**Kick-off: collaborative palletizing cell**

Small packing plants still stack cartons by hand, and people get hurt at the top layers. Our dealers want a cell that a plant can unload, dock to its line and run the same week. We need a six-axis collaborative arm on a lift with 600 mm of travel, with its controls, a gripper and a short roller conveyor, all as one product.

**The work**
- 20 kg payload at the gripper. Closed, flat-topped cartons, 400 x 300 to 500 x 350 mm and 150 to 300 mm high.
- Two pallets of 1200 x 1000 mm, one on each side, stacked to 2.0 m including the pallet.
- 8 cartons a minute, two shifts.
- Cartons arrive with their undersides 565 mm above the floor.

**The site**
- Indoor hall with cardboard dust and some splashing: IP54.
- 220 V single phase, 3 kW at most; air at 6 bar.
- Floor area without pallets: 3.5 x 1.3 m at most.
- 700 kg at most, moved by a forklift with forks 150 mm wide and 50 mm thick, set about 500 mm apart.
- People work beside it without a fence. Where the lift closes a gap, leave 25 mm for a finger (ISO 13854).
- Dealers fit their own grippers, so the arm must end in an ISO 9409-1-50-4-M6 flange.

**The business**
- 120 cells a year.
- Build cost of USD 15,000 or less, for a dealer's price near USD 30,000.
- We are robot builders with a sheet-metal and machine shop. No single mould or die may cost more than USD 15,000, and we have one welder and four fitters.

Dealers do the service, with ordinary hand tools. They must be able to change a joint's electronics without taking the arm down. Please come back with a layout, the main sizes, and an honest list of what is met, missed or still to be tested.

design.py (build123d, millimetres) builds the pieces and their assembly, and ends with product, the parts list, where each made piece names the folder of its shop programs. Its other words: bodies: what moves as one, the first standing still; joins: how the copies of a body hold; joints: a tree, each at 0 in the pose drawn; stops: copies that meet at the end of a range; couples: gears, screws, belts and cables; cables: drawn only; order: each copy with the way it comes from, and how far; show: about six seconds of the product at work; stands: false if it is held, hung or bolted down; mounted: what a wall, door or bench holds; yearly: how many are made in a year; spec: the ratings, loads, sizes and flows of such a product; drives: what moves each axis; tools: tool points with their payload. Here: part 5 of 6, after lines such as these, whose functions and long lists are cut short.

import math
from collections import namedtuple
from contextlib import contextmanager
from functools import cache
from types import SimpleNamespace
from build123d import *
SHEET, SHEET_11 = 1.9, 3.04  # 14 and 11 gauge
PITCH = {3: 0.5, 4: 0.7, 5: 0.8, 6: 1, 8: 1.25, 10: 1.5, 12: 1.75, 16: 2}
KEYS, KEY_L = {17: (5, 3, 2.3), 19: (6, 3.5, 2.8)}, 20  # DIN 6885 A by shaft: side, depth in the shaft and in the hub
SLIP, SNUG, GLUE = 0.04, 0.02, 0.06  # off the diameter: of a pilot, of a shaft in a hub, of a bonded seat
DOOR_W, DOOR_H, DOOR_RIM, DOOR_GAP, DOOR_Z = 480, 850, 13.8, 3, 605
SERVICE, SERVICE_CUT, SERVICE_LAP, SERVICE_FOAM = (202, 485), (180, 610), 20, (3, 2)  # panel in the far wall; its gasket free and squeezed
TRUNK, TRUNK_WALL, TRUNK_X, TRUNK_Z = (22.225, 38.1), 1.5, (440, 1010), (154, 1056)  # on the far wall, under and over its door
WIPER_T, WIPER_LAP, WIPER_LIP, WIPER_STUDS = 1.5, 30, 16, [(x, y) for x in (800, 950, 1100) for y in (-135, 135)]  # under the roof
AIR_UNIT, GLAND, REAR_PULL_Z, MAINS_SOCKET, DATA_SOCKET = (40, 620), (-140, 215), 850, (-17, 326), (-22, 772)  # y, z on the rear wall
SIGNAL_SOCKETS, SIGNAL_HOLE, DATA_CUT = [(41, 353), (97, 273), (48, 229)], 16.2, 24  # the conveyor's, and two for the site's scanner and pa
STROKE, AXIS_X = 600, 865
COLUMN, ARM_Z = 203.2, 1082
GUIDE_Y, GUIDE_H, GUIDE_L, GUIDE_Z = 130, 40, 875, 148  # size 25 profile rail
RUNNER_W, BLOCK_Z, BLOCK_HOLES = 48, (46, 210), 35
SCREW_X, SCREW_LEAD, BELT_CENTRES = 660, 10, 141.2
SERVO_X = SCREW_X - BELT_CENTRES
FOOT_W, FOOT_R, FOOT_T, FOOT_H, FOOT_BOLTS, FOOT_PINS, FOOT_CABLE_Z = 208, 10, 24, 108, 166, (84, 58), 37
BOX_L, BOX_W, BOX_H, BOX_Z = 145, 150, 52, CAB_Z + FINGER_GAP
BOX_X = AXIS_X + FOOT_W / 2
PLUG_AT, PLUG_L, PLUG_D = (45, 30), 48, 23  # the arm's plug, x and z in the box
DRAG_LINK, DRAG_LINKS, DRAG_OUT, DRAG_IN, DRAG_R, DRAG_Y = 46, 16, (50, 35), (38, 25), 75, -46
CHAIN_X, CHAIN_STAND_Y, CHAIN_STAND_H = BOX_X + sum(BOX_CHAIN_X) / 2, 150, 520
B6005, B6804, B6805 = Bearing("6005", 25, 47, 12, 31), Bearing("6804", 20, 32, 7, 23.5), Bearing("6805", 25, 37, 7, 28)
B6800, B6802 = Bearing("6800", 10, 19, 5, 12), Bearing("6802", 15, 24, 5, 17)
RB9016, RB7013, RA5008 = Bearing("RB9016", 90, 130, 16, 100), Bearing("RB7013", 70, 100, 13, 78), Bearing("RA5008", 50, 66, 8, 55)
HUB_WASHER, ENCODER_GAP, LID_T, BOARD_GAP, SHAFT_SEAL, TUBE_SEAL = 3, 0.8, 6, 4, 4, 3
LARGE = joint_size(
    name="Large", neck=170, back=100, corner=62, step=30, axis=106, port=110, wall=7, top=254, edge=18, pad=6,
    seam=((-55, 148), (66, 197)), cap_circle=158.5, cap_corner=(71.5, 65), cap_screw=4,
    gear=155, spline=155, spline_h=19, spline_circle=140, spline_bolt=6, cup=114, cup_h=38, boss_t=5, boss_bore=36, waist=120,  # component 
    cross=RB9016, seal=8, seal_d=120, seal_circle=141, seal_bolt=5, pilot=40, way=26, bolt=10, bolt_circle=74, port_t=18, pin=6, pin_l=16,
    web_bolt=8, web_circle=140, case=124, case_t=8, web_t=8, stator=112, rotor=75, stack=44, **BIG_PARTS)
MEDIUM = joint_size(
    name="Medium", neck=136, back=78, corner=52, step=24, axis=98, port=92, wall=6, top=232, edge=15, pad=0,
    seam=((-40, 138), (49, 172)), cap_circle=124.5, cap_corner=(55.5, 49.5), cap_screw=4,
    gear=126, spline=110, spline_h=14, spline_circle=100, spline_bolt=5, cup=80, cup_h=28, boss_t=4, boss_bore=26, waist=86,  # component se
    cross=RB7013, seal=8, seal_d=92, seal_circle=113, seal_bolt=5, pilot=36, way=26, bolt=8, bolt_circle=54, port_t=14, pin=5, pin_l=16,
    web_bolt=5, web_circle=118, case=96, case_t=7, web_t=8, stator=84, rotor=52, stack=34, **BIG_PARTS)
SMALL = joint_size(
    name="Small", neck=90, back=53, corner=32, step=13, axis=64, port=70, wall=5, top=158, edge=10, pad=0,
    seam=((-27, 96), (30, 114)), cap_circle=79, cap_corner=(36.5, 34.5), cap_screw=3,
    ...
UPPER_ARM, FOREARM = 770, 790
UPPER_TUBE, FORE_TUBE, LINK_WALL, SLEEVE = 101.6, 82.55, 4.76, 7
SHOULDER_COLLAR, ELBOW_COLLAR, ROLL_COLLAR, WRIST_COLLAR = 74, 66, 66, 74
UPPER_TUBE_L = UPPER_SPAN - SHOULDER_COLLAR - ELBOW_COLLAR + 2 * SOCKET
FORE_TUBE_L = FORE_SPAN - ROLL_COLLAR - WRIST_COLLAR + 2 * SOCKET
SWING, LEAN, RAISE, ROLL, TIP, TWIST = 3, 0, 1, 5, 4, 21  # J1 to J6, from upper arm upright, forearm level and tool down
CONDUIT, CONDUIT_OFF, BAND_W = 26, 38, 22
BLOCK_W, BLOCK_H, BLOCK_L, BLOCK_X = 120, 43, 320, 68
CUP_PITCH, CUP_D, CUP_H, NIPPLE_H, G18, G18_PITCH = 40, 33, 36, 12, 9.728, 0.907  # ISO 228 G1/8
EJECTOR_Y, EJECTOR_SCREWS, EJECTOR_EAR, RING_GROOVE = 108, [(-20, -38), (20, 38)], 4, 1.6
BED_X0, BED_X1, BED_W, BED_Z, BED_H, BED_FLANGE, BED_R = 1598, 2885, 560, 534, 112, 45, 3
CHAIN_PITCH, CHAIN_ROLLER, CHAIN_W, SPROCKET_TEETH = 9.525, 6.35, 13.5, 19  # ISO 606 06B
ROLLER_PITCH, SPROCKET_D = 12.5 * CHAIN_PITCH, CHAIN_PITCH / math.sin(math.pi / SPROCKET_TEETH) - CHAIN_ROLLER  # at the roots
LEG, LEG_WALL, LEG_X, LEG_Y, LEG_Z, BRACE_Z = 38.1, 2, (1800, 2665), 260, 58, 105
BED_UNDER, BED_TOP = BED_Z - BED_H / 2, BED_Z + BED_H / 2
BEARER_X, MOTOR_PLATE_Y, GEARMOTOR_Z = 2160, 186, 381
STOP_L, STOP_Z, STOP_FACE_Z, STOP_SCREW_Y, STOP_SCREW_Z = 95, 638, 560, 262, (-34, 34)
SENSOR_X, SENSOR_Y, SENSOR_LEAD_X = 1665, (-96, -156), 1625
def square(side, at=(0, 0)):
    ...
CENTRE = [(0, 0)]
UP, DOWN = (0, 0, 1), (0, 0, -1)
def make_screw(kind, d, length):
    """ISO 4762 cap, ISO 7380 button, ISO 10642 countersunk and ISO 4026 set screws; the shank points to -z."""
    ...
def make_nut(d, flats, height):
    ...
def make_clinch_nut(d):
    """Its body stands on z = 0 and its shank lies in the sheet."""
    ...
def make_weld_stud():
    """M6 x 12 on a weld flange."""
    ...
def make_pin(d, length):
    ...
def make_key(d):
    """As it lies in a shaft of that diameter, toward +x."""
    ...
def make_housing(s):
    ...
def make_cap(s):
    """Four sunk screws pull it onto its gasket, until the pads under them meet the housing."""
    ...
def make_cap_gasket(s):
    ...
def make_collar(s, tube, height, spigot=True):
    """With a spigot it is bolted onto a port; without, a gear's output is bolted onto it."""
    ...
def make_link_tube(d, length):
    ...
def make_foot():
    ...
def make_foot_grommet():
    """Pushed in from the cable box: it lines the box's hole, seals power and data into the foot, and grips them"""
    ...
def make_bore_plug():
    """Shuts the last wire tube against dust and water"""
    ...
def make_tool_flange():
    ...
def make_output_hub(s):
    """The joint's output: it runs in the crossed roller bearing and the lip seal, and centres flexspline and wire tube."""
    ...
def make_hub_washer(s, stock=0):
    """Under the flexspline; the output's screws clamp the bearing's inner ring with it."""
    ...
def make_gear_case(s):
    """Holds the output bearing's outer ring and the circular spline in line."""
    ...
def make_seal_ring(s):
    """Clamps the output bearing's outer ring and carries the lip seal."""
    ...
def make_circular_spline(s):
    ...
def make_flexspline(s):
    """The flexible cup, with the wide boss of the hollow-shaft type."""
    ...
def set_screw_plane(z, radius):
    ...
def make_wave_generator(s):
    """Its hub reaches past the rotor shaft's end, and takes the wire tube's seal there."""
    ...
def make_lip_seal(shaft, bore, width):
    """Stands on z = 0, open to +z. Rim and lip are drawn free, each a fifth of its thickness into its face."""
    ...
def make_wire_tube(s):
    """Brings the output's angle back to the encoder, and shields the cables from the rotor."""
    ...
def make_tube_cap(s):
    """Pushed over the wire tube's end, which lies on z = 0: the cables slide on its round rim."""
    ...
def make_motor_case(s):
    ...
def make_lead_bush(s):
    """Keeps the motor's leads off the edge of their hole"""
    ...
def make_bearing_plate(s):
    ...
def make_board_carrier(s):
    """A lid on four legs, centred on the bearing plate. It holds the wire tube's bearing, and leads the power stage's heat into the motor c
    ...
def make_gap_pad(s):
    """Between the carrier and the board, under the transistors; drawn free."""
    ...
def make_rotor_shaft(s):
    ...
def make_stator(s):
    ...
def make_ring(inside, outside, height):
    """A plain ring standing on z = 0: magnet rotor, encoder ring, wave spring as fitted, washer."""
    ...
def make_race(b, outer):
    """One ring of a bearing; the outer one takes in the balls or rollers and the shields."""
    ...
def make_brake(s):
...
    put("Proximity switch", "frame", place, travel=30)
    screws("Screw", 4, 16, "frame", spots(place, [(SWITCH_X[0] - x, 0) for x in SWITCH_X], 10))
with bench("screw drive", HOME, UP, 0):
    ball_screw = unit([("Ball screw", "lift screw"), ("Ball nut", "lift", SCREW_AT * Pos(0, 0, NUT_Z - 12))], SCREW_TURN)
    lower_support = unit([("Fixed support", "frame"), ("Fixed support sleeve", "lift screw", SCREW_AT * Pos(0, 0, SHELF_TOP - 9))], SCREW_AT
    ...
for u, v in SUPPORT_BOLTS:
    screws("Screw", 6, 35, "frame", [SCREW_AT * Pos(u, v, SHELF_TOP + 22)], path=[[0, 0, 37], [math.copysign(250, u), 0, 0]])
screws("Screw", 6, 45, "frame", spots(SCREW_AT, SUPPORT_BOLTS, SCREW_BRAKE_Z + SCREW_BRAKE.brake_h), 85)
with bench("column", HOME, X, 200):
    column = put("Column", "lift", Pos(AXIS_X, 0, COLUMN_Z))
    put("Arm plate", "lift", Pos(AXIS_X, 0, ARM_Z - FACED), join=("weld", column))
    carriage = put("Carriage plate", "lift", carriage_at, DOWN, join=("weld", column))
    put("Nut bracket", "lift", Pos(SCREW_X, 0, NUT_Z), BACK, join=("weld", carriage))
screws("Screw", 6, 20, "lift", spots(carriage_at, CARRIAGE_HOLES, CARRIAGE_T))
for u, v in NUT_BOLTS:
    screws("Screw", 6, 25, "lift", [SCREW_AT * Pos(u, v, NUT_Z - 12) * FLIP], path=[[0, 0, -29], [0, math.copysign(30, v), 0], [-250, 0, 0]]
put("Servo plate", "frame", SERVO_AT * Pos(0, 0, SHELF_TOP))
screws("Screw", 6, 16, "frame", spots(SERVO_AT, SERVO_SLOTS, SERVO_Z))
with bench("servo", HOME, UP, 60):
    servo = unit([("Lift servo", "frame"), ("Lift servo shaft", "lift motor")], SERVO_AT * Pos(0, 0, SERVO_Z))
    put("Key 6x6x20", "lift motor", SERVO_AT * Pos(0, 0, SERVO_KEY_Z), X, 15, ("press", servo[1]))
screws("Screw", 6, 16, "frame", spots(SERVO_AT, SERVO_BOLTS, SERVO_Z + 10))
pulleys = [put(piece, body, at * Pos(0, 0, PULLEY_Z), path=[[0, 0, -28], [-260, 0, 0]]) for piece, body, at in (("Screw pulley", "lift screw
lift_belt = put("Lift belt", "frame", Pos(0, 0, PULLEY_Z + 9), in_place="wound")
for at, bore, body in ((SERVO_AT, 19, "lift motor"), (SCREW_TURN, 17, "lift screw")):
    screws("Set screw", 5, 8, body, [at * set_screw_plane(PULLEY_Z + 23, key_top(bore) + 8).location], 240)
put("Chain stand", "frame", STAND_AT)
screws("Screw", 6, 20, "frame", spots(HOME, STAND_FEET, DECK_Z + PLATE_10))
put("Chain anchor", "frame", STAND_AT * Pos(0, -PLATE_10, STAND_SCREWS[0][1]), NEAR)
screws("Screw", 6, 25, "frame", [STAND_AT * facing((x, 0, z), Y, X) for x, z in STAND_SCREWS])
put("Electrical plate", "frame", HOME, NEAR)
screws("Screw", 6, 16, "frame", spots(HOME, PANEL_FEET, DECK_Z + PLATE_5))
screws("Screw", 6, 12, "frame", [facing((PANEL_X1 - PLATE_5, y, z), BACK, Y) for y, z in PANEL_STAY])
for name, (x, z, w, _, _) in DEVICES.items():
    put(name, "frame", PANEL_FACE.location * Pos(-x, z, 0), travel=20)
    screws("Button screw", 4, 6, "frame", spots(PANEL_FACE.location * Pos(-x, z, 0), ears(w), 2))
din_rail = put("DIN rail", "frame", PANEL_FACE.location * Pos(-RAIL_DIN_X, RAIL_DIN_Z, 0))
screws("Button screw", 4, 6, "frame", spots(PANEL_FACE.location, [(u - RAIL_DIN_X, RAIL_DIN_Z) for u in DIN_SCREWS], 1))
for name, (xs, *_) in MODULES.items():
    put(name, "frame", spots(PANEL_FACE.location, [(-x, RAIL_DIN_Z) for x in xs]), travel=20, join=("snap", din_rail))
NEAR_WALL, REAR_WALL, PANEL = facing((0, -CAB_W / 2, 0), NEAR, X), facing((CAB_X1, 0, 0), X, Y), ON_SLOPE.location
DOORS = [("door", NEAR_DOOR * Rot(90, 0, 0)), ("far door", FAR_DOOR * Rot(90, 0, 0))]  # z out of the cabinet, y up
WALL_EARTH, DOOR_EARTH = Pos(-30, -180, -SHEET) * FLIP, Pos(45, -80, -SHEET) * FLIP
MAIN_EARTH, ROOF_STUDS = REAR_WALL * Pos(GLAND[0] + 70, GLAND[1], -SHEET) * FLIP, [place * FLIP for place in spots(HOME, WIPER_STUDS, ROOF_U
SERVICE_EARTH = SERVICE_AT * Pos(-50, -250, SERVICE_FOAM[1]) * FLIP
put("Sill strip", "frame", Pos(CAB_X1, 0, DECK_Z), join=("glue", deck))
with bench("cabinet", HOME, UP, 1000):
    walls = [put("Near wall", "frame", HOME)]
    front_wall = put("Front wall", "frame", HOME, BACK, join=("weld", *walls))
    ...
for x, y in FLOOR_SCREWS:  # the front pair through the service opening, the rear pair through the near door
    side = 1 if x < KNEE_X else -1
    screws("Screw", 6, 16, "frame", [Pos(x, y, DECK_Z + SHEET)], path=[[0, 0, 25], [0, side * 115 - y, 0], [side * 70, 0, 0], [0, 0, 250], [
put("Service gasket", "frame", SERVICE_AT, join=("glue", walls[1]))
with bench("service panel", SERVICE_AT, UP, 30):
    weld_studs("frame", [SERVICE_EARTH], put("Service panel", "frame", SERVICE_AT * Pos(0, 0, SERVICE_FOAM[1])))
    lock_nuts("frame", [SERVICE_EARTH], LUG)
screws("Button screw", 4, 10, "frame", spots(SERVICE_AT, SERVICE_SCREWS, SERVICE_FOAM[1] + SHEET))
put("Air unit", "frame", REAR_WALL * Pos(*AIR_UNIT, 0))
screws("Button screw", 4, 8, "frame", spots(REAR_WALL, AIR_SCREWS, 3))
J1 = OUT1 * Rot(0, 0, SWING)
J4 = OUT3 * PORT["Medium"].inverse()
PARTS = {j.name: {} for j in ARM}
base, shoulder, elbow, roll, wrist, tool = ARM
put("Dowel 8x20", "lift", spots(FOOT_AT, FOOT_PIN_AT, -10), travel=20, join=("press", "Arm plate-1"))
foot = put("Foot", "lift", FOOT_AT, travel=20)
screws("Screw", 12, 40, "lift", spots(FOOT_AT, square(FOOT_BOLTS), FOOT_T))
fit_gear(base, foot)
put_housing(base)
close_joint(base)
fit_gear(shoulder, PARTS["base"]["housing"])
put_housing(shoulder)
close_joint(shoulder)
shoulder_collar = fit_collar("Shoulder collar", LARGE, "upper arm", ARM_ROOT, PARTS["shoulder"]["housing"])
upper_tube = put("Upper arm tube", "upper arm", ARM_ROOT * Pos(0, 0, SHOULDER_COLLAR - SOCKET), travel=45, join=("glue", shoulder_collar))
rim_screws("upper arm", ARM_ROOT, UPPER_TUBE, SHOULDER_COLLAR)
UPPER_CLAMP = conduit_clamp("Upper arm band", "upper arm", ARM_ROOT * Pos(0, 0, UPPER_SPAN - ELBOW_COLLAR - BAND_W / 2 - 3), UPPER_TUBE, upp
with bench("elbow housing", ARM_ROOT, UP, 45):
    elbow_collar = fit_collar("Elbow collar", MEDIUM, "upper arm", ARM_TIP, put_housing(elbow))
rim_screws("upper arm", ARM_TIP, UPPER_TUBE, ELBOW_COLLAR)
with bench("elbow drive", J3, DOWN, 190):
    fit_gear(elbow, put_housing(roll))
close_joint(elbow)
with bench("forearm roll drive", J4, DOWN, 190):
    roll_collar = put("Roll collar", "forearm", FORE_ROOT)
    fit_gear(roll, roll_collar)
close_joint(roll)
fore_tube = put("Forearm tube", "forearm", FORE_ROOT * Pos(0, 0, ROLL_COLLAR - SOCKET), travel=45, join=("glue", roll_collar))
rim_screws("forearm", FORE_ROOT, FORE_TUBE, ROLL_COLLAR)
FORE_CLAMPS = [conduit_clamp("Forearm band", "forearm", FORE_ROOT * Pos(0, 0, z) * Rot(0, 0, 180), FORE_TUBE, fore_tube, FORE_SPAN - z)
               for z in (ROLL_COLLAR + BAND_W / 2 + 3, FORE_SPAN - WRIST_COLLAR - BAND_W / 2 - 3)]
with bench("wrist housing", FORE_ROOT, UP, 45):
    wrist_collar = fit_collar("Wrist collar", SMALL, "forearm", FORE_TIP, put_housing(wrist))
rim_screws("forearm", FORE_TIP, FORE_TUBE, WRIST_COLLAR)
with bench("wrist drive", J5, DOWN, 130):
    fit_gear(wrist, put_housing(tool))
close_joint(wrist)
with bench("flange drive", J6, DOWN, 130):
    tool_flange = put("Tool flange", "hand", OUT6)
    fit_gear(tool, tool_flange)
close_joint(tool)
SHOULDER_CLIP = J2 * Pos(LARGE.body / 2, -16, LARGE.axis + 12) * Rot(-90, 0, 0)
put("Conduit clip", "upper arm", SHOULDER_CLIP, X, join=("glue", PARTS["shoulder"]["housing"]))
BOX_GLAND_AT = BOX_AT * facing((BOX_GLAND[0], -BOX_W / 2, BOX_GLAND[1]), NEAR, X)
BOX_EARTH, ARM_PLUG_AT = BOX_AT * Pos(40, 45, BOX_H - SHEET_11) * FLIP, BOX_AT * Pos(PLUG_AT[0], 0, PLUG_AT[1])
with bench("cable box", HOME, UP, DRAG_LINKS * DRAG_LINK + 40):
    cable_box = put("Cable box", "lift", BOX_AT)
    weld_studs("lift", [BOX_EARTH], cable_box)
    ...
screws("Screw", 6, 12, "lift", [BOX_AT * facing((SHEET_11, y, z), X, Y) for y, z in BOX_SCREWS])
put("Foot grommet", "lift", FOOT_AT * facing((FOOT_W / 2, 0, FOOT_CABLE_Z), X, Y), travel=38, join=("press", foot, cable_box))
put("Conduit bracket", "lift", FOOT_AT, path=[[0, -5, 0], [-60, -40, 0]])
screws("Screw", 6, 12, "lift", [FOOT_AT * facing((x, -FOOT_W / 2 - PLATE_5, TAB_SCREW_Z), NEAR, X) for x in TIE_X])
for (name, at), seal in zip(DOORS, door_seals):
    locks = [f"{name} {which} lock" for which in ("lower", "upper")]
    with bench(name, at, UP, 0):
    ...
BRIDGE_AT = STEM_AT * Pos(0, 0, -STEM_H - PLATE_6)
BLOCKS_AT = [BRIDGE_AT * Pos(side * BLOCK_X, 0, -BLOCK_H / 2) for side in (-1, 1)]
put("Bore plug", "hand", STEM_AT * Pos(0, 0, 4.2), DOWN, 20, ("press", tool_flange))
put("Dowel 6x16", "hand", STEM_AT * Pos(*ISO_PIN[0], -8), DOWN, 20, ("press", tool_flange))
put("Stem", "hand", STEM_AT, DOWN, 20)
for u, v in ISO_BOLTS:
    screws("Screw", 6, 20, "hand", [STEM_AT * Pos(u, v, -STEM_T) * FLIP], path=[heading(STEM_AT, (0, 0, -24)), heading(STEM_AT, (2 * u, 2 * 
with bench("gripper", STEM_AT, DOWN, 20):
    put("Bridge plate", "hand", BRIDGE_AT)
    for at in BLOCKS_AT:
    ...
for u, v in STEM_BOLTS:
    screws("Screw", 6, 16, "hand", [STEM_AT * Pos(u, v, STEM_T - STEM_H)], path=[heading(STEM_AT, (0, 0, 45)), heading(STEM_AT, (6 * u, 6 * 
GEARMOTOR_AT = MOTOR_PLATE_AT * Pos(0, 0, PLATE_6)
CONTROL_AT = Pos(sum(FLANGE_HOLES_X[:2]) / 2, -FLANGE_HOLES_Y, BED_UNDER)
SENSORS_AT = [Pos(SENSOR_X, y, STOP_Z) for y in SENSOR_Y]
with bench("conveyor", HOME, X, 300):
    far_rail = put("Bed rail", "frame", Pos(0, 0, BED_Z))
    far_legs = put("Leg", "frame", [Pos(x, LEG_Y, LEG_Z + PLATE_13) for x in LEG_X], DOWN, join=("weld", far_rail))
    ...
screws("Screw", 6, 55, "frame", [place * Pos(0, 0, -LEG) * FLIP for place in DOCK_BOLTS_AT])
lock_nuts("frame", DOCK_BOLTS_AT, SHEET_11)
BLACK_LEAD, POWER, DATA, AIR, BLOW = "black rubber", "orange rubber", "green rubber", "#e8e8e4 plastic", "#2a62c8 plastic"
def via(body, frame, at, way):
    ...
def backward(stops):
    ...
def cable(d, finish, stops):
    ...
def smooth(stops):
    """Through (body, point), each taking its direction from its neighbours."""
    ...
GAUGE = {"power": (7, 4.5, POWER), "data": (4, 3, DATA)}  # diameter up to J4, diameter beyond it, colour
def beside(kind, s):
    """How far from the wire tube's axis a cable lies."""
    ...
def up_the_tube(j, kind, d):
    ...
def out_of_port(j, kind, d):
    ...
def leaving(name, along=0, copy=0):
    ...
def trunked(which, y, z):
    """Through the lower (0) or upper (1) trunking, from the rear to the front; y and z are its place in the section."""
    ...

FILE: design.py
EARTH = "#9bbf2a rubber"


def lug(body, stud, way):
    """Where an earth wire leaves its stud, along the sheet."""
    return via(body, stud, (0, 0, 4), way)


cable(4, EARTH, [via("frame", REAR_WALL, (*GLAND, -38), DOWN), via("frame", REAR_WALL, (GLAND[0] + 22, GLAND[1] + 8, -58), X), via("frame", REAR_WALL, (GLAND[0] + 38, GLAND[1], -18), (0.4, 0, 1)), via("frame", REAR_WALL, (GLAND[0] + 63, GLAND[1], -5), X)])
cable(4, EARTH, [lug("frame", MAIN_EARTH, NEAR), via("frame", HOME, (1185, -40, 150), (-0.2, 1, -0.6)), lug("frame", DECK_EARTH[0], (-0.5, 1, 0))])
cable(4, EARTH, [*leaving("Terminal row", -0.5), via("frame", HOME, (450, 110, 500), DOWN), via("frame", HOME, (430, 110, 170), DOWN), lug("frame", DECK_EARTH[1], BACK)])
cable(4, EARTH, [lug("frame", SERVICE_EARTH, NEAR), via("frame", HOME, (270, 140, 190), (0.3, -1, -0.6)), via("frame", HOME, (335, 105, 140), (1, 0, -0.3)), lug("frame", DECK_EARTH[1], X)])
for name, at in DOORS:
    cable(4, EARTH, [lug("frame", at * WALL_EARTH, NEAR), via("frame", at, (-26, -210, -20), (0.4, -0.7, -0.55)), via("frame", at, (-4, -222, -26), X), via("frame", at, (20, -212, -26), (0.7, 0.7, 0)), via("frame", at, (36, -170, -24), (0.2, 1, 0.1)), lug(name, at * DOOR_EARTH, Y)])

# ---------------------------------------------------------------- through the drag chain, and on from board to board
def through_chain(start, x, lane):
    """From a unit on the plate, through the upper trunking, down through the anchor and up the chain's loop to its moving end; x is its place across the chain."""
    first, fixed, (y, z) = leaving(*start), DRAG_Y + 2 * DRAG_R, lane
    way = [first[-1][1], (first[-1][1][0] - 15, 80 + x, first[-1][1][2] + 70), (400 + x, 125 + y, 900), (375 - z, 135 + y, 1010), (392 - z / 2, 160 + y, TRUNK_Z[1] + z - 3), *trunked(1, y, z)[::-1],
           (CHAIN_X + x, 160 + y, 1015 + z), (CHAIN_X + x, 122, 880), (CHAIN_X + x, fixed, ANCHOR_Z + 25)]
    x += CHAIN_X
    return [*first, *smooth([("frame", p) for p in way])[1:-1], *[via("frame", HOME, (x, fixed, z), DOWN) for z in (ANCHOR_Z + 25, ANCHOR_Z - 25, CHAIN_BEND)], via("frame", HOME, (x, DRAG_Y + DRAG_R, CHAIN_BEND - DRAG_R), NEAR),
            via("frame", HOME, (x, DRAG_Y, CHAIN_BEND), UP), *[via("lift", HOME, (x, DRAG_Y, z), UP) for z in (CHAIN_PARTED, CHAIN_TOP - 4)]]


PLUG_Z = BOX_Z + PLUG_AT[1]
cable(4, EARTH, [*through_chain(("Terminal row", -0.3), 15.4, (-6, -5.5)), via("lift", HOME, (CHAIN_X + 32, DRAG_Y + 24, PLUG_Z + 2), (0.3, 1, 0)), via("lift", HOME, (CHAIN_X + 10, 45, PLUG_Z + 4), BACK), lug("lift", BOX_EARTH, X)])
for kind, start, across, lane in (("power", ("Terminal row", -1), 9.5, (-5, 11.5)), ("data", ("Lift drive", -0.6), 3.8, (-6, 4.5))):
    (thick, thin, colour), x, y, z = GAUGE[kind], beside(kind, LARGE), (-3.5 if kind == "power" else 3.5), ARM_Z + FOOT_CABLE_Z
    cable(thick, colour, [*through_chain(start, across, lane), via("lift", HOME, (CHAIN_X + across + 10, DRAG_Y + 17, PLUG_Z), (0.4, 1, 0)), via("lift", ARM_PLUG_AT, (PLUG_L, y, 0), BACK)])
    cable(thick, colour, [via("lift", ARM_PLUG_AT, (0, y, 0), BACK), via("lift", HOME, (BOX_X + 8, y, z), BACK), via("lift", HOME, (AXIS_X + 35, y, z), BACK),
                          via("lift", J1, (x, 0, -LARGE.port_t - 10), UP), via("lift", J1, (x, 0, 0), UP), *up_the_tube(base, kind, thick)])
    cable(thick, colour, out_of_port(base, kind, thick) + up_the_tube(shoulder, kind, thick))
    cable(thick, colour, out_of_port(shoulder, kind, thick) + backward(out_of_port(elbow, kind, thick)))
    cable(thick, colour, backward(out_of_port(roll, kind, thick) + up_the_tube(elbow, kind, thick)))
    cable(thin, colour, backward(out_of_port(wrist, kind, thin) + [via("forearm", J4, (beside(kind, MEDIUM), 0, -MEDIUM.port_t), UP)] + up_the_tube(roll, kind, thin)))
    cable(thin, colour, backward(out_of_port(tool, kind, thin) + up_the_tube(wrist, kind, thin)))
for d, colour, start, x, lane in ((8, "orange plastic", ("Valve block", -1), -14.8, (4.5, -1)), (8, "green plastic", ("Valve block", -0.5), -6.6, (4.5, 8.5)), (4, BLACK_LEAD, ("Input output module", 1), -0.4, (-6, -0.5))):  # two hoses and the sensor lead
    gland = point(BOX_GLAND_AT)
    cable(d, colour, [*through_chain(start, x, lane), via("lift", HOME, (CHAIN_X + x - 24, DRAG_Y + 8, CHAIN_TOP + 21), (-1, 0.3, 0)), via("lift", HOME, (gland[0] + x + 7, gland[1] + 14, gland[2]), NEAR),
                      via("lift", HOME, (gland[0] + x + 7, gland[1] - 24, gland[2]), NEAR)])

# ---------------------------------------------------------------- the conduit and the hoses at the gripper
CLIP_AT = SHOULDER_CLIP * Pos(22, 0, 0)
cable(CONDUIT, "#18181a plastic", smooth([
    ("lift", point(BOX_GLAND_AT, 0, 0, 20)), ("lift", point(BOX_GLAND_AT, -22, 1, 50)), ("lift", (900, -127, 1135)), ("lift", (790, -123, 1137)), ("lift", (735, -108, 1139)), ("lift", (668, -10, 1140)), ("lift", (585, 55, 1142)),
    ("lift", (495, 125, 1126)), ("lift", (466, 175, 1104)), ("lift", (530, 215, 1102)), ("shoulder", (650, 232, 1145)), ("upper arm", (728, 226, 1222)),
    ("upper arm", point(CLIP_AT, 0, 0, -20)), ("upper arm", point(CLIP_AT, 0, 0, 20)), ("upper arm", (755, 215, 1470)), ("upper arm", (764, 212, 1700)),
    ("upper arm", point(UPPER_CLAMP, 0, 0, -20)), ("upper arm", point(UPPER_CLAMP, 0, 0, 20)), ("upper arm", (748, 200, 2016)), ("upper arm", (730, 182, 2118)), ("elbow", (752, 148, 2172)), ("elbow", (810, 100, 2180)), ("elbow", (900, 50, 2162)),
    *[("forearm", point(at, 0, 0, z)) for at in FORE_CLAMPS for z in (-20, 20)], ("forearm", (1595, 80, 2169)), ("forearm", (1665, 105, 2157)), ("forearm", (1718, 125, 2118)),
    ("wrist", (1742, 135, 2050)), ("wrist", (1729, 135, 1999)), ("hand", (1697, 135, 1952)), ("hand", (1662, 132, 1922))]))
BRANCH, CONDUIT_END = (1730, 122, 2015), (1662, 132, 1922)
for at, out in zip(BLOCKS_AT, ((0.3, -1, 0), (-1, -0.3, -0.3))):
    for x, d, colour in ((-8, 8, AIR), (8, 6, BLOW)):
        fitting = at * Pos(x, EJECTOR_Y - 22, BLOCK_H / 2 + 35)
        cable(d, colour, [via("wrist", HOME, (BRANCH[0], BRANCH[1], BRANCH[2] - x), out), via("hand", fitting, (0, 0, 20), DOWN), via("hand", fitting, (0, 0, 0), DOWN)])
    switch = at * Pos(0, EJECTOR_Y + 12, BLOCK_H / 2 + 31)
    cable(3, POWER, [via("hand", HOME, CONDUIT_END, (-1, -0.6, -0.3)), via("hand", switch, (0, 0, 0), DOWN)])

# ---------------------------------------------------------------- conveyor: two leads to the cabinet's rear sockets, through the docking bracket's trough
GLANDS = [point(CONTROL_AT, x, 40, -CONTROL_H - 16) for x in (-40, 10, 60)]
COIL = [(1890 - 2.2 * k, -222 - (104 - 2 * (k % 7)) * math.sin(a), 236 - (100 - 3 * (k % 5)) * math.cos(a)) for k in range(1, 24) for a in [math.radians(-60 * k)]]  # spare cord
cable(7, BLACK_LEAD, [via("frame", HOME, GLANDS[0], DOWN), *smooth([("frame", p) for p in [GLANDS[0], (1925, -205, 150), *COIL, (1826, -200, 140), (1760, -170, 140), (1690, -165, 85), (1640, -115, 52), (1632, -40, 48), (1630, 60, 52), (1618, 118, 105), (1592, 132, 142), (1540, 150, 138),
                                                                                           (1470, 150, 137), (1400, 140, 137), (1345, 130, 139), (1305, 112, 152), (1265, 15, 290), (1213, *MAINS_SOCKET)]])[1:-1], via("frame", REAR_WALL, (*MAINS_SOCKET, 13), DOWN)])
cable(5, BLACK_LEAD, [via("frame", HOME, GLANDS[1], DOWN), *smooth([("frame", p) for p in [GLANDS[1], (1960, -190, 60), (1800, -180, 8), (1700, -170, 25), (1662, -118, 50), (1658, -40, 47), (1655, 70, 50), (1625, 138, 105), (1592, 152, 141), (1540, 170, 137),
                                                                                           (1470, 170, 136), (1400, 160, 136), (1345, 150, 138), (1300, 136, 152), (1255, 70, 315), (1213, *SIGNAL_SOCKETS[0])]])[1:-1], via("frame", REAR_WALL, (*SIGNAL_SOCKETS[0], 13), DOWN)])
cable(7, BLACK_LEAD, [via("frame", HOME, GLANDS[2], DOWN), via("frame", HOME, (GLANDS[2][0] - 20, -130, 170), Y), via("frame", GEARMOTOR_AT, (0, -70, 120), Y)])
for k, at in enumerate(SENSORS_AT):
    x, y, z = point(at, -26, 0, 21)
    cable(3, BLACK_LEAD, [via("frame", HOME, (x, y, z), BACK), via("frame", HOME, (SENSOR_LEAD_X, y, z - 13), DOWN), via("frame", HOME, (SENSOR_LEAD_X, y, STOP_Z - 20), DOWN),
                          via("frame", HOME, (1730, -190 - 8 * k, BED_UNDER + 10), X), via("frame", HOME, (1840, -190 - 8 * k, BED_UNDER + 8), X), via("frame", CONTROL_AT, (-CONTROL_W / 2, 65 - 8 * k, -18), X)])


def reach(out, height, swing, twist, lift):
    """Joint values that hold the wrist out from the base axis and at a height above the shoulder, with the tool plumb."""
    span = math.hypot(out, height)
    lean = math.degrees(math.atan2(out, height) - math.acos((UPPER_ARM**2 + span**2 - FOREARM**2) / (2 * UPPER_ARM * span)))
    bend = 180 - math.degrees(math.acos((UPPER_ARM**2 + FOREARM**2 - span**2) / (2 * UPPER_ARM * FOREARM)))
    return {"lift": lift, "base": swing - SWING, "shoulder": round(lean - LEAN, 1), "elbow": round(bend - (90 - RAISE - LEAN), 1), "forearm roll": ROLL, "wrist": round(lean + bend - 90 + TIP, 1), "flange": twist + TWIST}


SHOW = [{"move": {**reach(1000, 50, -9, 9, 0), "conveyor": 720}, "seconds": 1.3},
        {"move": reach(1000, -130, -9, 9, 0), "seconds": 0.6},
        {"move": reach(950, 250, -9, 9, 300), "seconds": 0.9},
        {"move": {**reach(1050, 0, -100, 100, STROKE), "conveyor": 1440}, "seconds": 1.4},
        {"move": reach(1050, -300, -100, 100, STROKE), "seconds": 0.7},
        {"move": dict.fromkeys(["lift", *PARTS], 0), "seconds": 1.5}]


def copies(piece, shape):
    return [place * shape for place in PLACES[piece]]


if __name__ == "__main__":
    assembly = Compound(children=[
        *copies("Deck plate", make_deck_plate()),  # Deck plate
        *copies("Crossbar", make_crossbar()),  # Crossbar
        *copies("Skirt", make_skirt()),  # Skirt
        *copies("Front rib", make_rib(front=True)),  # Front rib
        *copies("Pocket rib", make_rib()),  # Pocket rib
        *copies("Foot pad", make_foot_pad()),  # Foot pad
        *copies("Pallet strip", make_pallet_strip()),  # Pallet strip
        *copies("Deck foot", make_deck_foot()),  # Deck foot
        *copies("Barrier", make_barrier()),  # Barrier
        *copies("Barrier cap", make_barrier_cap()),  # Barrier cap
        *copies("Anchor bracket", make_anchor_bracket()),  # Anchor bracket
        *copies("Washer M6", make_ring(6.4, 12, 1.6)),  # Washer M6

        *copies("Docking bracket", make_docking_bracket()),  # Docking bracket
        *copies("Mast base", make_mast_base()),  # Mast base
        *copies("Near post", make_post(near=True)),  # Near post
        *copies("Far post", make_post(near=False)),  # Far post
        *copies("Drive shelf", make_drive_shelf()),  # Drive shelf
        *copies("Top shelf", make_top_shelf()),  # Top shelf
        *copies("Mast head", make_mast_head()),  # Mast head
        *copies("Rail pad", make_rail_pad()),  # Rail pad
        *copies("Buffer", make_buffer()),  # Buffer
        *copies("Guide rail", make_guide_rail()),  # Guide rail
        *copies("Guide block", make_guide_block()),  # Guide block
        *copies("Proximity switch", make_proximity_switch()),  # Proximity switch
        *copies("Column", make_column()),  # Column
        *copies("Arm plate", make_arm_plate()),  # Arm plate
        *copies("Carriage plate", make_carriage_plate()),  # Carriage plate
        *copies("Nut bracket", make_nut_bracket()),  # Nut bracket
        *copies("Fixed support", make_screw_support(22, 40)),  # Fixed support
        *copies("Fixed support sleeve", make_ring(20, 32, 53)),  # Fixed support sleeve
        *copies("Screw pulley", make_pulley(PULLEY_D[1], 17)),  # Screw pulley
        *copies("Servo pulley", make_pulley(PULLEY_D[0], 19)),  # Servo pulley
        *copies("Lift belt", make_loop([(SERVO_X, 0, PULLEY_D[0]), (SCREW_X, 0, PULLEY_D[1])], 2, 15)),  # Lift belt
        *copies("Ball screw", make_ball_screw()),  # Ball screw
        *copies("Ball nut", make_ball_nut()),  # Ball nut
        *copies("Free support", make_screw_support(10, 10)),  # Free support
        *copies("Free support sleeve", make_ring(20, 32, 19)),  # Free support sleeve
        *copies("Screw brake", make_brake(SCREW_BRAKE)),  # Screw brake
        *copies("Screw brake disc", make_brake_disc(SCREW_BRAKE, keyed=True)),  # Screw brake disc
        *copies("Key 5x5x20", make_key(17)),  # Key 5x5x20
        *copies("Key 6x6x20", make_key(19)),  # Key 6x6x20
        *copies("Servo plate", make_servo_plate()),  # Servo plate
        *copies("Lift servo", make_servo()),  # Lift servo
        *copies("Lift servo shaft", make_drive_shaft(19, 40, 60, SERVO_KEY_Z - SERVO_Z)),  # Lift servo shaft
        *copies("Chain stand", make_chain_stand()),  # Chain stand
        *copies("Chain anchor", make_chain_anchor()),  # Chain anchor
        *copies("Electrical plate", make_electrical_plate()),  # Electrical plate
        *copies("Arm supply", make_device("Arm supply")),  # Arm supply
        *copies("Braking resistor", make_device("Braking resistor")),  # Braking resistor
        *copies("Mains filter", make_device("Mains filter")),  # Mains filter
        *copies("Cable duct", make_device("Cable duct")),  # Cable duct
        *copies("Robot controller", make_device("Robot controller")),  # Robot controller
        *copies("Valve block", make_device("Valve block")),  # Valve block
        *copies("Lift drive", make_device("Lift drive")),  # Lift drive
        *copies("DIN rail", make_din_rail()),  # DIN rail
        *copies("Breaker", make_module("Breaker")),  # Breaker
        *copies("Conveyor breaker", make_module("Conveyor breaker")),  # Conveyor breaker
        *copies("Arm breaker", make_module("Arm breaker")),  # Arm breaker
        *copies("Stop line breaker", make_module("Stop line breaker")),  # Stop line breaker
        *copies("Contactor", make_module("Contactor")),  # Contactor
        *copies("Safety relay", make_module("Safety relay")),  # Safety relay
        *copies("Control supply", make_module("Control supply")),  # Control supply
        *copies("Input output module", make_module("Input output module")),  # Input output module
        *copies("Terminal row", make_module("Terminal row")),  # Terminal row
        *copies("Near wall", make_side_wall(-1)),  # Near wall
        *copies("Front wall", make_front_wall()),  # Front wall
        *copies("Far wall", make_side_wall(1)),  # Far wall
        *copies("Rear wall", make_rear_wall()),  # Rear wall
        *copies("Roof", make_roof()),  # Roof
        *copies("Door stop", make_door_stop(DOOR_H)),  # Door stop
        *copies("Door stop rail", make_door_stop(DOOR_W)),  # Door stop rail
        *copies("Trunking", make_trunking()),  # Trunking
        *copies("Trunking bush", make_trunking_bush()),  # Trunking bush
        *copies("Service panel", make_service_panel(SHEET)),  # Service panel
        *copies("Service gasket", make_service_panel(SERVICE_FOAM[0], window=True)),  # Service gasket
        *copies("Sill strip", make_sill_strip()),  # Sill strip
        *copies("Weld stud", make_weld_stud()),  # Weld stud
        *copies("Clinch nut M4", make_clinch_nut(4)),  # Clinch nut M4
        *copies("Lock nut M6", make_nut(6, 10, 7)),  # Lock nut M6
        *copies("Roof wiper", make_wiper(WIPER_T, lip=0)),  # Roof wiper
        *copies("Wiper frame", make_wiper(SHEET, lip=WIPER_LIP)),  # Wiper frame
        *copies("Door seal", make_door_seal()),  # Door seal
        *copies("Corner seal", make_corner_seal()),  # Corner seal
        *copies("Touch screen", make_screen()),  # Touch screen
        *copies("Screen seal", make_screen_seal()),  # Screen seal
        *copies("Screen gasket", make_screen_gasket()),  # Screen gasket
        *copies("Screen glass", make_screen_glass()),  # Screen glass
        *copies("Stop button", make_panel_part(STOP_HEAD)),  # Stop button
        *copies("Stop button collar", make_ring(29, 54, 1.5)),  # Stop button collar
        *copies("Panel nut M22", make_nut(22, 26, 4)),  # Panel nut M22
        *copies("Push button", make_panel_part(BUTTON_HEAD)),  # Push button
        *copies("Lamp base", make_panel_part(LAMP_HEAD)),  # Lamp base
        *copies("Lamp dome", make_lamp_dome()),  # Lamp dome
        *copies("Mains gland", make_panel_part(GLAND_HEAD, 11.2)),  # Mains gland
        *copies("Panel socket", make_panel_part(SOCKET_HEAD)),  # Panel socket
        *copies("Signal socket", make_signal_socket()),  # Signal socket
        *copies("Panel nut M16", make_nut(16, 19, 4)),  # Panel nut M16
        *copies("Data socket", make_data_socket()),  # Data socket
        *copies("Isolator", make_isolator()),  # Isolator
        *copies("Isolator knob", make_isolator_knob()),  # Isolator knob
        *copies("Vent", make_vent()),  # Vent
        *copies("Fan", make_fan()),  # Fan
        *copies("Flush pull", make_flush_pull()),  # Flush pull
        *copies("Air unit", make_air_unit()),  # Air unit
        *copies("Foot", make_foot()),  # Foot
        *copies("Large circular spline", make_circular_spline(LARGE)),  # Large circular spline
        *copies("Large flexspline", make_flexspline(LARGE)),  # Large flexspline
        *copies("Large gear case", make_gear_case(LARGE)),  # Large gear case
        *copies("Large seal ring", make_seal_ring(LARGE)),  # Large seal ring
        *copies("Large lip seal", make_lip_seal(LARGE.cross.shoulder, LARGE.seal_d, LARGE.seal - 2)),  # Large lip seal
        *copies("Large output hub", make_output_hub(LARGE)),  # Large output hub
        *copies("Large hub washer", make_hub_washer(LARGE)),  # Large hub washer
        *copies("Large wire tube", make_wire_tube(LARGE)),  # Large wire tube
        *copies("Large motor case", make_motor_case(LARGE)),  # Large motor case
        *copies("Big lead bush", make_lead_bush(LARGE)),  # Big lead bush
        *copies("Large stator", make_stator(LARGE)),  # Large stator
        *copies("Large rotor shaft", make_rotor_shaft(LARGE)),  # Large rotor shaft
        *copies("Large magnet ring", make_ring(LARGE.bearing.shoulder - 2, LARGE.rotor, LARGE.stack)),  # Large magnet ring
        *copies("Bearing 6005 inner ring", make_race(B6005, outer=False)),  # Bearing 6005 inner ring
        *copies("Bearing 6005 outer ring", make_race(B6005, outer=True)),  # Bearing 6005 outer ring
        *copies("Bearing 6805 inner ring", make_race(B6805, outer=False)),  # Bearing 6805 inner ring
        *copies("Bearing 6805 outer ring", make_race(B6805, outer=True)),  # Bearing 6805 outer ring
        *copies("Bearing 6802 inner ring", make_race(B6802, outer=False)),  # Bearing 6802 inner ring
        *copies("Bearing 6802 outer ring", make_race(B6802, outer=True)),  # Bearing 6802 outer ring
        *copies("Bearing RB9016 inner ring", make_race(RB9016, outer=False)),  # Bearing RB9016 inner ring
        *copies("Bearing RB9016 outer ring", make_race(RB9016, outer=True)),  # Bearing RB9016 outer ring
        *copies("Bearing RB7013 inner ring", make_race(RB7013, outer=False)),  # Bearing RB7013 inner ring
        *copies("Bearing RB7013 outer ring", make_race(RB7013, outer=True)),  # Bearing RB7013 outer ring
        *copies("Big wave spring", make_ring(B6805.outside - 3.5, B6805.outside - 0.5, 1.5)),  # Big wave spring
        *copies("Large bearing plate", make_bearing_plate(LARGE)),  # Large bearing plate
        *copies("Large brake", make_brake(LARGE)),  # Large brake
        *copies("Large brake disc", make_brake_disc(LARGE)),  # Large brake disc
        *copies("Big motor encoder ring", make_ring(LARGE.nose + 0.04, 52, 3)),  # Big motor encoder ring
        *copies("Big encoder reader", make_encoder_reader(LARGE)),  # Big encoder reader
        *copies("Large wave generator", make_wave_generator(LARGE)),  # Large wave generator
        *copies("Big output encoder ring", make_ring(LARGE.steady.bore + SNUG, 52, 3)),  # Big output encoder ring
        *copies("Large housing", make_housing(LARGE)),  # Large housing
        *copies("Big shaft seal", make_lip_seal(LARGE.front.bore, LARGE.shaft_seal, SHAFT_SEAL)),  # Big shaft seal
        *copies("Big tube seal", make_lip_seal(LARGE.tube, LARGE.nose, TUBE_SEAL)),  # Big tube seal
        *copies("Big board carrier", make_board_carrier(LARGE)),  # Big board carrier
        *copies("Big tube cap", make_tube_cap(LARGE)),  # Big tube cap
        *copies("Big gap pad", make_gap_pad(LARGE)),  # Big gap pad
        *copies("Spacer 4x4", make_spacer(4, BOARD_GAP)),  # Spacer 4x4
        *copies("Big drive board", make_drive_board(LARGE)),  # Big drive board
        *copies("Spacer 4x17", make_spacer(4, LARGE.tie_h)),  # Spacer 4x17
        *copies("Big cable plate", make_cable_plate(LARGE)),  # Big cable plate
        *copies("Large cap gasket", make_cap_gasket(LARGE)),  # Large cap gasket
        *copies("Large cap", make_cap(LARGE)),  # Large cap
        *copies("Shoulder collar", make_collar(LARGE, UPPER_TUBE, SHOULDER_COLLAR)),  # Shoulder collar
        *copies("Upper arm tube", make_link_tube(UPPER_TUBE, UPPER_TUBE_L)),  # Upper arm tube
        *copies("Upper arm band", make_band(UPPER_TUBE)),  # Upper arm band
        *copies("Conduit holder", make_conduit_holder(CONDUIT_OFF - 12)),  # Conduit holder
        *copies("Medium housing", make_housing(MEDIUM)),  # Medium housing
        *copies("Elbow collar", make_collar(MEDIUM, UPPER_TUBE, ELBOW_COLLAR)),  # Elbow collar
        *copies("Medium circular spline", make_circular_spline(MEDIUM)),  # Medium circular spline
        *copies("Medium flexspline", make_flexspline(MEDIUM)),  # Medium flexspline
        *copies("Medium gear case", make_gear_case(MEDIUM)),  # Medium gear case
        *copies("Medium seal ring", make_seal_ring(MEDIUM)),  # Medium seal ring
        *copies("Medium lip seal", make_lip_seal(MEDIUM.cross.shoulder, MEDIUM.seal_d, MEDIUM.seal - 2)),  # Medium lip seal
        *copies("Medium output hub", make_output_hub(MEDIUM)),  # Medium output hub
        *copies("Medium hub washer", make_hub_washer(MEDIUM)),  # Medium hub washer
        *copies("Medium wire tube", make_wire_tube(MEDIUM)),  # Medium wire tube
        *copies("Medium motor case", make_motor_case(MEDIUM)),  # Medium motor case
        *copies("Medium stator", make_stator(MEDIUM)),  # Medium stator
        *copies("Medium rotor shaft", make_rotor_shaft(MEDIUM)),  # Medium rotor shaft
        *copies("Medium magnet ring", make_ring(MEDIUM.bearing.shoulder - 2, MEDIUM.rotor, MEDIUM.stack)),  # Medium magnet ring
        *copies("Medium bearing plate", make_bearing_plate(MEDIUM)),  # Medium bearing plate
        *copies("Medium brake", make_brake(MEDIUM)),  # Medium brake
        *copies("Medium brake disc", make_brake_disc(MEDIUM)),  # Medium brake disc
        *copies("Medium wave generator", make_wave_generator(MEDIUM)),  # Medium wave generator
        *copies("Medium cap gasket", make_cap_gasket(MEDIUM)),  # Medium cap gasket
        *copies("Medium cap", make_cap(MEDIUM)),  # Medium cap
        *copies("Roll collar", make_collar(MEDIUM, FORE_TUBE, ROLL_COLLAR, spigot=False)),  # Roll collar
        *copies("Forearm tube", make_link_tube(FORE_TUBE, FORE_TUBE_L)),  # Forearm tube
        *copies("Forearm band", make_band(FORE_TUBE)),  # Forearm band
        *copies("Small housing", make_housing(SMALL)),  # Small housing
        *copies("Wrist collar", make_collar(SMALL, FORE_TUBE, WRIST_COLLAR)),  # Wrist collar
        *copies("Small circular spline", make_circular_spline(SMALL)),  # Small circular spline
        *copies("Small flexspline", make_flexspline(SMALL)),  # Small flexspline
        *copies("Small gear case", make_gear_case(SMALL)),  # Small gear case
        *copies("Small seal ring", make_seal_ring(SMALL)),  # Small seal ring
        *copies("Small lip seal", make_lip_seal(SMALL.cross.shoulder, SMALL.seal_d, SMALL.seal - 2)),  # Small lip seal
        *copies("Small output hub", make_output_hub(SMALL)),  # Small output hub
        *copies("Small hub washer", make_hub_washer(SMALL)),  # Small hub washer
        *copies("Small wire tube", make_wire_tube(SMALL)),  # Small wire tube
        *copies("Small motor case", make_motor_case(SMALL)),  # Small motor case
        *copies("Small lead bush", make_lead_bush(SMALL)),  # Small lead bush
        *copies("Small stator", make_stator(SMALL)),  # Small stator
        *copies("Small rotor shaft", make_rotor_shaft(SMALL)),  # Small rotor shaft
        *copies("Small magnet ring", make_ring(SMALL.bearing.shoulder - 2, SMALL.rotor, SMALL.stack)),  # Small magnet ring
        *copies("Bearing 6804 inner ring", make_race(B6804, outer=False)),  # Bearing 6804 inner ring
        *copies("Bearing 6804 outer ring", make_race(B6804, outer=True)),  # Bearing 6804 outer ring
        *copies("Bearing 6800 inner ring", make_race(B6800, outer=False)),  # Bearing 6800 inner ring
        *copies("Bearing 6800 outer ring", make_race(B6800, outer=True)),  # Bearing 6800 outer ring
        *copies("Bearing RA5008 inner ring", make_race(RA5008, outer=False)),  # Bearing RA5008 inner ring
        *copies("Bearing RA5008 outer ring", make_race(RA5008, outer=True)),  # Bearing RA5008 outer ring
        *copies("Small wave spring", make_ring(B6804.outside - 4, B6804.outside - 1, 1.5)),  # Small wave spring
        *copies("Small bearing plate", make_bearing_plate(SMALL)),  # Small bearing plate
        *copies("Small brake", make_brake(SMALL)),  # Small brake
        *copies("Small brake disc", make_brake_disc(SMALL)),  # Small brake disc
        *copies("Small motor encoder ring", make_ring(SMALL.nose + 0.04, 30, 3)),  # Small motor encoder ring
        *copies("Small encoder reader", make_encoder_reader(SMALL)),  # Small encoder reader
        *copies("Small wave generator", make_wave_generator(SMALL)),  # Small wave generator
        *copies("Small output encoder ring", make_ring(SMALL.steady.bore + SNUG, 30, 3)),  # Small output encoder ring
        *copies("Small shaft seal", make_lip_seal(SMALL.front.bore, SMALL.shaft_seal, SHAFT_SEAL)),  # Small shaft seal
        *copies("Small tube seal", make_lip_seal(SMALL.tube, SMALL.nose, TUBE_SEAL)),  # Small tube seal
        *copies("Small board carrier", make_board_carrier(SMALL)),  # Small board carrier
        *copies("Small tube cap", make_tube_cap(SMALL)),  # Small tube cap
        *copies("Small gap pad", make_gap_pad(SMALL)),  # Small gap pad
        *copies("Spacer 3x4", make_spacer(3, BOARD_GAP)),  # Spacer 3x4
        *copies("Small drive board", make_drive_board(SMALL)),  # Small drive board
        *copies("Spacer 3x11", make_spacer(3, SMALL.tie_h)),  # Spacer 3x11
        *copies("Small cable plate", make_cable_plate(SMALL)),  # Small cable plate
        *copies("Small cap gasket", make_cap_gasket(SMALL)),  # Small cap gasket
        *copies("Small cap", make_cap(SMALL)),  # Small cap
        *copies("Tool flange", make_tool_flange()),  # Tool flange
        *copies("Conduit clip", make_conduit_holder(22)),  # Conduit clip
        *copies("Cable box", make_cable_box()),  # Cable box
        *copies("Conduit gland", make_conduit_gland()),  # Conduit gland
        *copies("Gland nut M32", make_nut(32, 38, 5)),  # Gland nut M32
        *copies("Drag chain", make_drag_chain()),  # Drag chain
        *copies("Arm plug", make_arm_plug()),  # Arm plug
        *copies("Foot grommet", make_foot_grommet()),  # Foot grommet
        *copies("Conduit bracket", make_conduit_bracket()),  # Conduit bracket
        *copies("Door", make_door()),  # Door
        *copies("Lock body", make_lock_body()),  # Lock body
        *copies("Lock spindle", make_lock_spindle()),  # Lock spindle
        *copies("Lock cam", make_lock_cam()),  # Lock cam
        *copies("Hinge wall leaf", make_hinge_leaf(-1)),  # Hinge wall leaf
        *copies("Hinge door leaf", make_hinge_leaf(1)),  # Hinge door leaf
        *copies("Bore plug", make_bore_plug()),  # Bore plug
        *copies("Stem", make_stem()),  # Stem
        *copies("Bridge plate", make_bridge_plate()),  # Bridge plate
        *copies("Vacuum block", make_vacuum_block()),  # Vacuum block
        *copies("End gasket", make_end_gasket()),  # End gasket
        *copies("End plate", make_end_plate()),  # End plate
        *copies("Port plug", make_plug()),  # Port plug
        *copies("O-ring 12x2", make_o_ring(12, 2)),  # O-ring 12x2
        *copies("Ejector", make_ejector()),  # Ejector
        *copies("Cup nipple", make_nipple()),  # Cup nipple
        *copies("Suction cup", make_cup()),  # Suction cup
        *copies("Bed rail", make_bed_rail()),  # Bed rail
        *copies("Leg", make_stand_tube(LEG_L)),  # Leg
        *copies("Long brace", make_stand_tube(LEG_X[1] - LEG_X[0] - LEG)),  # Long brace
        *copies("Cross tie", make_stand_tube(TIE_SPAN)),  # Cross tie
        *copies("Docking tie", make_docking_tie()),  # Docking tie
        *copies("Bearer", make_stand_tube(2 * LEG_Y)),  # Bearer
        *copies("Motor plate", make_motor_plate()),  # Motor plate
        *copies("Chain tray", make_chain_tray()),  # Chain tray
        *copies("Rail end", make_rail_end()),  # Rail end
        *copies("Leg plate", make_leg_plate()),  # Leg plate
        *copies("Clinch nut M5", make_clinch_nut(5)),  # Clinch nut M5
        *copies("Conveyor foot", make_levelling_foot(12, 95)),  # Conveyor foot
        *copies("Nut M12", make_nut(12, 18, 10.8)),  # Nut M12
        *copies("Roller", make_roller()),  # Roller
        *copies("Roller axle", make_roller_axle()),  # Roller axle
        *copies("Gearmotor", make_gearmotor()),  # Gearmotor
        *copies("Gearmotor shaft", make_drive_shaft(15, 30, 40)),  # Gearmotor shaft
        *copies("Drive sprocket", make_drive_sprocket()),  # Drive sprocket
        *copies("Drive chain", make_loop([(0, 0, SPROCKET_D), *[(side * ROLLER_PITCH / 2, BED_Z - GEARMOTOR_Z, SPROCKET_D) for side in (1, -1)]], CHAIN_ROLLER, CHAIN_W)),  # Drive chain
        *copies("Roller chain", make_loop([(0, 0, SPROCKET_D), (ROLLER_PITCH, 0, SPROCKET_D)], CHAIN_ROLLER, CHAIN_W)),  # Roller chain
        *copies("Drive guard", make_drive_guard()),  # Drive guard
        *copies("Chain guard", make_chain_guard()),  # Chain guard
        *copies("End stop", make_end_stop()),  # End stop
        *copies("Grommet", make_grommet()),  # Grommet
        *copies("Sensor bracket", make_sensor_bracket()),  # Sensor bracket
        *copies("Carton sensor", make_carton_sensor()),  # Carton sensor
        *copies("Thin nut M12", make_nut(12, 17, 4)),  # Thin nut M12
        *copies("Speed box", make_control_box()),  # Speed box
        *copies("Speed box keypad", make_keypad()),  # Speed box keypad
        *copies("Speed box switch", make_selector()),  # Speed box switch
        *copies("Button screw M4x6", make_screw("Button screw", 4, 6)),  # Button screw M4x6
        *copies("Button screw M4x8", make_screw("Button screw", 4, 8)),  # Button screw M4x8
        *copies("Button screw M4x10", make_screw("Button screw", 4, 10)),  # Button screw M4x10
        *copies("Button screw M4x16", make_screw("Button screw", 4, 16)),  # Button screw M4x16
        *copies("Button screw M5x8", make_screw("Button screw", 5, 8)),  # Button screw M5x8
        *copies("Button screw M5x16", make_screw("Button screw", 5, 16)),  # Button screw M5x16
        *copies("Button screw M6x8", make_screw("Button screw", 6, 8)),  # Button screw M6x8
        *copies("Button screw M8x12", make_screw("Button screw", 8, 12)),  # Button screw M8x12
        *copies("Flush screw M3x10", make_screw("Flush screw", 3, 10)),  # Flush screw M3x10
        *copies("Flush screw M4x10", make_screw("Flush screw", 4, 10)),  # Flush screw M4x10
        *copies("Flush screw M4x12", make_screw("Flush screw", 4, 12)),  # Flush screw M4x12
        *copies("Flush screw M5x16", make_screw("Flush screw", 5, 16)),  # Flush screw M5x16
        *copies("Screw M3x12", make_screw("Screw", 3, 12)),  # Screw M3x12
        *copies("Screw M3x16", make_screw("Screw", 3, 16)),  # Screw M3x16
        *copies("Screw M3x30", make_screw("Screw", 3, 30)),  # Screw M3x30
        *copies("Screw M3x40", make_screw("Screw", 3, 40)),  # Screw M3x40
        *copies("Screw M3x55", make_screw("Screw", 3, 55)),  # Screw M3x55
        *copies("Screw M4x10", make_screw("Screw", 4, 10)),  # Screw M4x10
        *copies("Screw M4x16", make_screw("Screw", 4, 16)),  # Screw M4x16
        *copies("Screw M4x35", make_screw("Screw", 4, 35)),  # Screw M4x35
        *copies("Screw M4x70", make_screw("Screw", 4, 70)),  # Screw M4x70
        *copies("Screw M5x12", make_screw("Screw", 5, 12)),  # Screw M5x12
        *copies("Screw M5x20", make_screw("Screw", 5, 20)),  # Screw M5x20
        *copies("Screw M5x25", make_screw("Screw", 5, 25)),  # Screw M5x25
        *copies("Screw M5x30", make_screw("Screw", 5, 30)),  # Screw M5x30
        *copies("Screw M6x12", make_screw("Screw", 6, 12)),  # Screw M6x12
        *copies("Screw M6x16", make_screw("Screw", 6, 16)),  # Screw M6x16
        *copies("Screw M6x20", make_screw("Screw", 6, 20)),  # Screw M6x20
        *copies("Screw M6x25", make_screw("Screw", 6, 25)),  # Screw M6x25
        *copies("Screw M6x30", make_screw("Screw", 6, 30)),  # Screw M6x30
        *copies("Screw M6x35", make_screw("Screw", 6, 35)),  # Screw M6x35
        *copies("Screw M6x45", make_screw("Screw", 6, 45)),  # Screw M6x45
        *copies("Screw M6x55", make_screw("Screw", 6, 55)),  # Screw M6x55
        *copies("Screw M8x12", make_screw("Screw", 8, 12)),  # Screw M8x12
        *copies("Screw M8x16", make_screw("Screw", 8, 16)),  # Screw M8x16
        *copies("Screw M8x25", make_screw("Screw", 8, 25)),  # Screw M8x25
        *copies("Screw M8x40", make_screw("Screw", 8, 40)),  # Screw M8x40
        *copies("Screw M8x50", make_screw("Screw", 8, 50)),  # Screw M8x50
        *copies("Screw M10x30", make_screw("Screw", 10, 30)),  # Screw M10x30
        *copies("Screw M10x50", make_screw("Screw", 10, 50)),  # Screw M10x50
        *copies("Screw M12x20", make_screw("Screw", 12, 20)),  # Screw M12x20
        *copies("Screw M12x40", make_screw("Screw", 12, 40)),  # Screw M12x40
        *copies("Screw M16x35", make_screw("Screw", 16, 35)),  # Screw M16x35
        *copies("Set screw M3x5", make_screw("Set screw", 3, 5)),  # Set screw M3x5
        *copies("Set screw M4x6", make_screw("Set screw", 4, 6)),  # Set screw M4x6
        *copies("Set screw M5x8", make_screw("Set screw", 5, 8)),  # Set screw M5x8
        *copies("Set screw M8x16", make_screw("Set screw", 8, 16)),  # Set screw M8x16
        *copies("Set screw M8x20", make_screw("Set screw", 8, 20)),  # Set screw M8x20
        *copies("Dowel 3x10", make_pin(3, 10)),  # Dowel 3x10
        *copies("Dowel 5x16", make_pin(5, 16)),  # Dowel 5x16
        *copies("Dowel 6x16", make_pin(6, 16)),  # Dowel 6x16
        *copies("Dowel 8x20", make_pin(8, 20)),  # Dowel 8x20
    ])

S235, DC01, STAINLESS = "mild steel S235", "steel DC01", "stainless steel 304"
A356, AL6061, AL5052 = "aluminium A356", "aluminium 6061-T6", "aluminium 5052-H32"  # the castings come heat-treated to T6
BLACK, GREY, WHITE, SILVER, ORANGE = "#24262b paint", "#c6cbd2 paint", "#d5dae0 paint", "#cfd2d8 paint", "#f79a14 plastic"


def made(folder, material, finish):
    return {"folder": folder, "material": material, "finish": finish}


def bought(name, finish=None, material=None, grams=None, **more):
    return {"bought": name, **({"finish": finish, "material": material, "grams": grams} if finish else {}), **more}


def tapped(points, d, z0, z1, pitch=None, plane=Plane.XY, male=False):
    return [{"male": male, "d": d, "pitch": pitch or PITCH[d], "from": point(plane.location, u, v, z0), "to": point(plane.location, u, v, z1)} for u, v in points]


def threaded(d, z0, z1, pitch=None):
    return tapped(CENTRE, d, z0, z1, pitch, male=True)


def radial(d, bore, hub, z):
    return tapped(CENTRE, d, hub / 2, bore / 2, plane=set_screw_plane(z, 0))


PANEL_THREAD = threaded(22, 0, -14, 1)
TOOL_POINT = point(BRIDGE_AT, 0, 0, -BLOCK_H - NIPPLE_H - CUP_H)

product = {
    "name": "Collaborative palletizing cell, 20 kg",
    "yearly": 120,
    "pieces": {
        "Deck plate": made("deck_plate", S235, BLACK),
        "Crossbar": made("crossbar", S235, BLACK),
        "Skirt": made("skirt", S235, BLACK),
        "Front rib": made("front_rib", S235, BLACK),
        "Pocket rib": made("pocket_rib", S235, BLACK),
        "Foot pad": made("foot_pad", S235, BLACK),
        "Pallet strip": made("pallet_strip", S235, BLACK),
        "Deck foot": bought("low levelling foot M16 x 44 with locking patch", "black rubber", "mild steel S235", 260, threads=threaded(16, 60, 16)),
        "Barrier": made("barrier", S235, BLACK),
        "Barrier cap": made("barrier_cap", S235, BLACK),
        "Anchor bracket": made("anchor_bracket", S235, BLACK),
        "Washer M6": bought("ISO7089 M6"),
        "Docking bracket": made("docking_bracket", STAINLESS, "stainless steel"),
        "Mast base": made("mast_base", S235, BLACK),
        "Near post": made("near_post", S235, BLACK),
        "Far post": made("far_post", S235, BLACK),
        "Drive shelf": made("drive_shelf", S235, BLACK),
        "Top shelf": made("top_shelf", S235, BLACK),
        "Mast head": made("mast_head", S235, BLACK),
        "Rail pad": made("rail_pad", S235, BLACK),
        "Buffer": bought("rubber buffer 25 x 20 with M8 stud", "black rubber", "rubber NR", 22, threads=threaded(8, 0, -13)),
        "Guide rail": bought("linear guide size 25, rail 875 with two blocks", "steel", "bearing steel 100Cr6", 2800),
        "Guide block": bought("linear guide size 25, rail 875 with two blocks", "steel", "bearing steel 100Cr6", 510, threads=tapped(square(BLOCK_HOLES), 6, GUIDE_H, GUIDE_H - 8)),
        "Proximity switch": bought("inductive proximity switch 24 V PNP", "orange plastic", "ABS", 35),
        "Column": made("column", S235, BLACK),
        "Arm plate": made("arm_plate", S235, BLACK),
        "Carriage plate": made("carriage_plate", S235, BLACK),
        "Nut bracket": made("nut_bracket", S235, BLACK),
        "Fixed support": bought("flanged fixed bearing unit 20 mm, angular contact pair with lock nut", "blackened steel", "steel C45", 950),
        "Fixed support sleeve": bought("flanged fixed bearing unit 20 mm, angular contact pair with lock nut", "steel", "bearing steel 100Cr6", 190),
        "Screw pulley": bought("timing pulley HTD 5M 48 teeth, keyed bore 17", "aluminium", "aluminium 6061-T6", 230, threads=radial(5, 17 + 2 * KEYS[17][2], 33, 23)),
        "Servo pulley": bought("timing pulley HTD 5M 24 teeth, keyed bore 19", "aluminium", "aluminium 6061-T6", 65, threads=radial(5, 19 + 2 * KEYS[19][2], 35, 23)),
        "Lift belt": bought("toothed belt HTD 465-5M-15", "black rubber", "rubber CR", 28),
        "Ball screw": bought("ball screw 25 x 10 with flanged nut", "steel", "hardened shaft steel", 3000),
        "Ball nut": bought("ball screw 25 x 10 with flanged nut", "steel", "bearing steel 100Cr6", 560),
        "Free support": bought("flanged support bearing unit 20 mm", "blackened steel", "steel C45", 520),
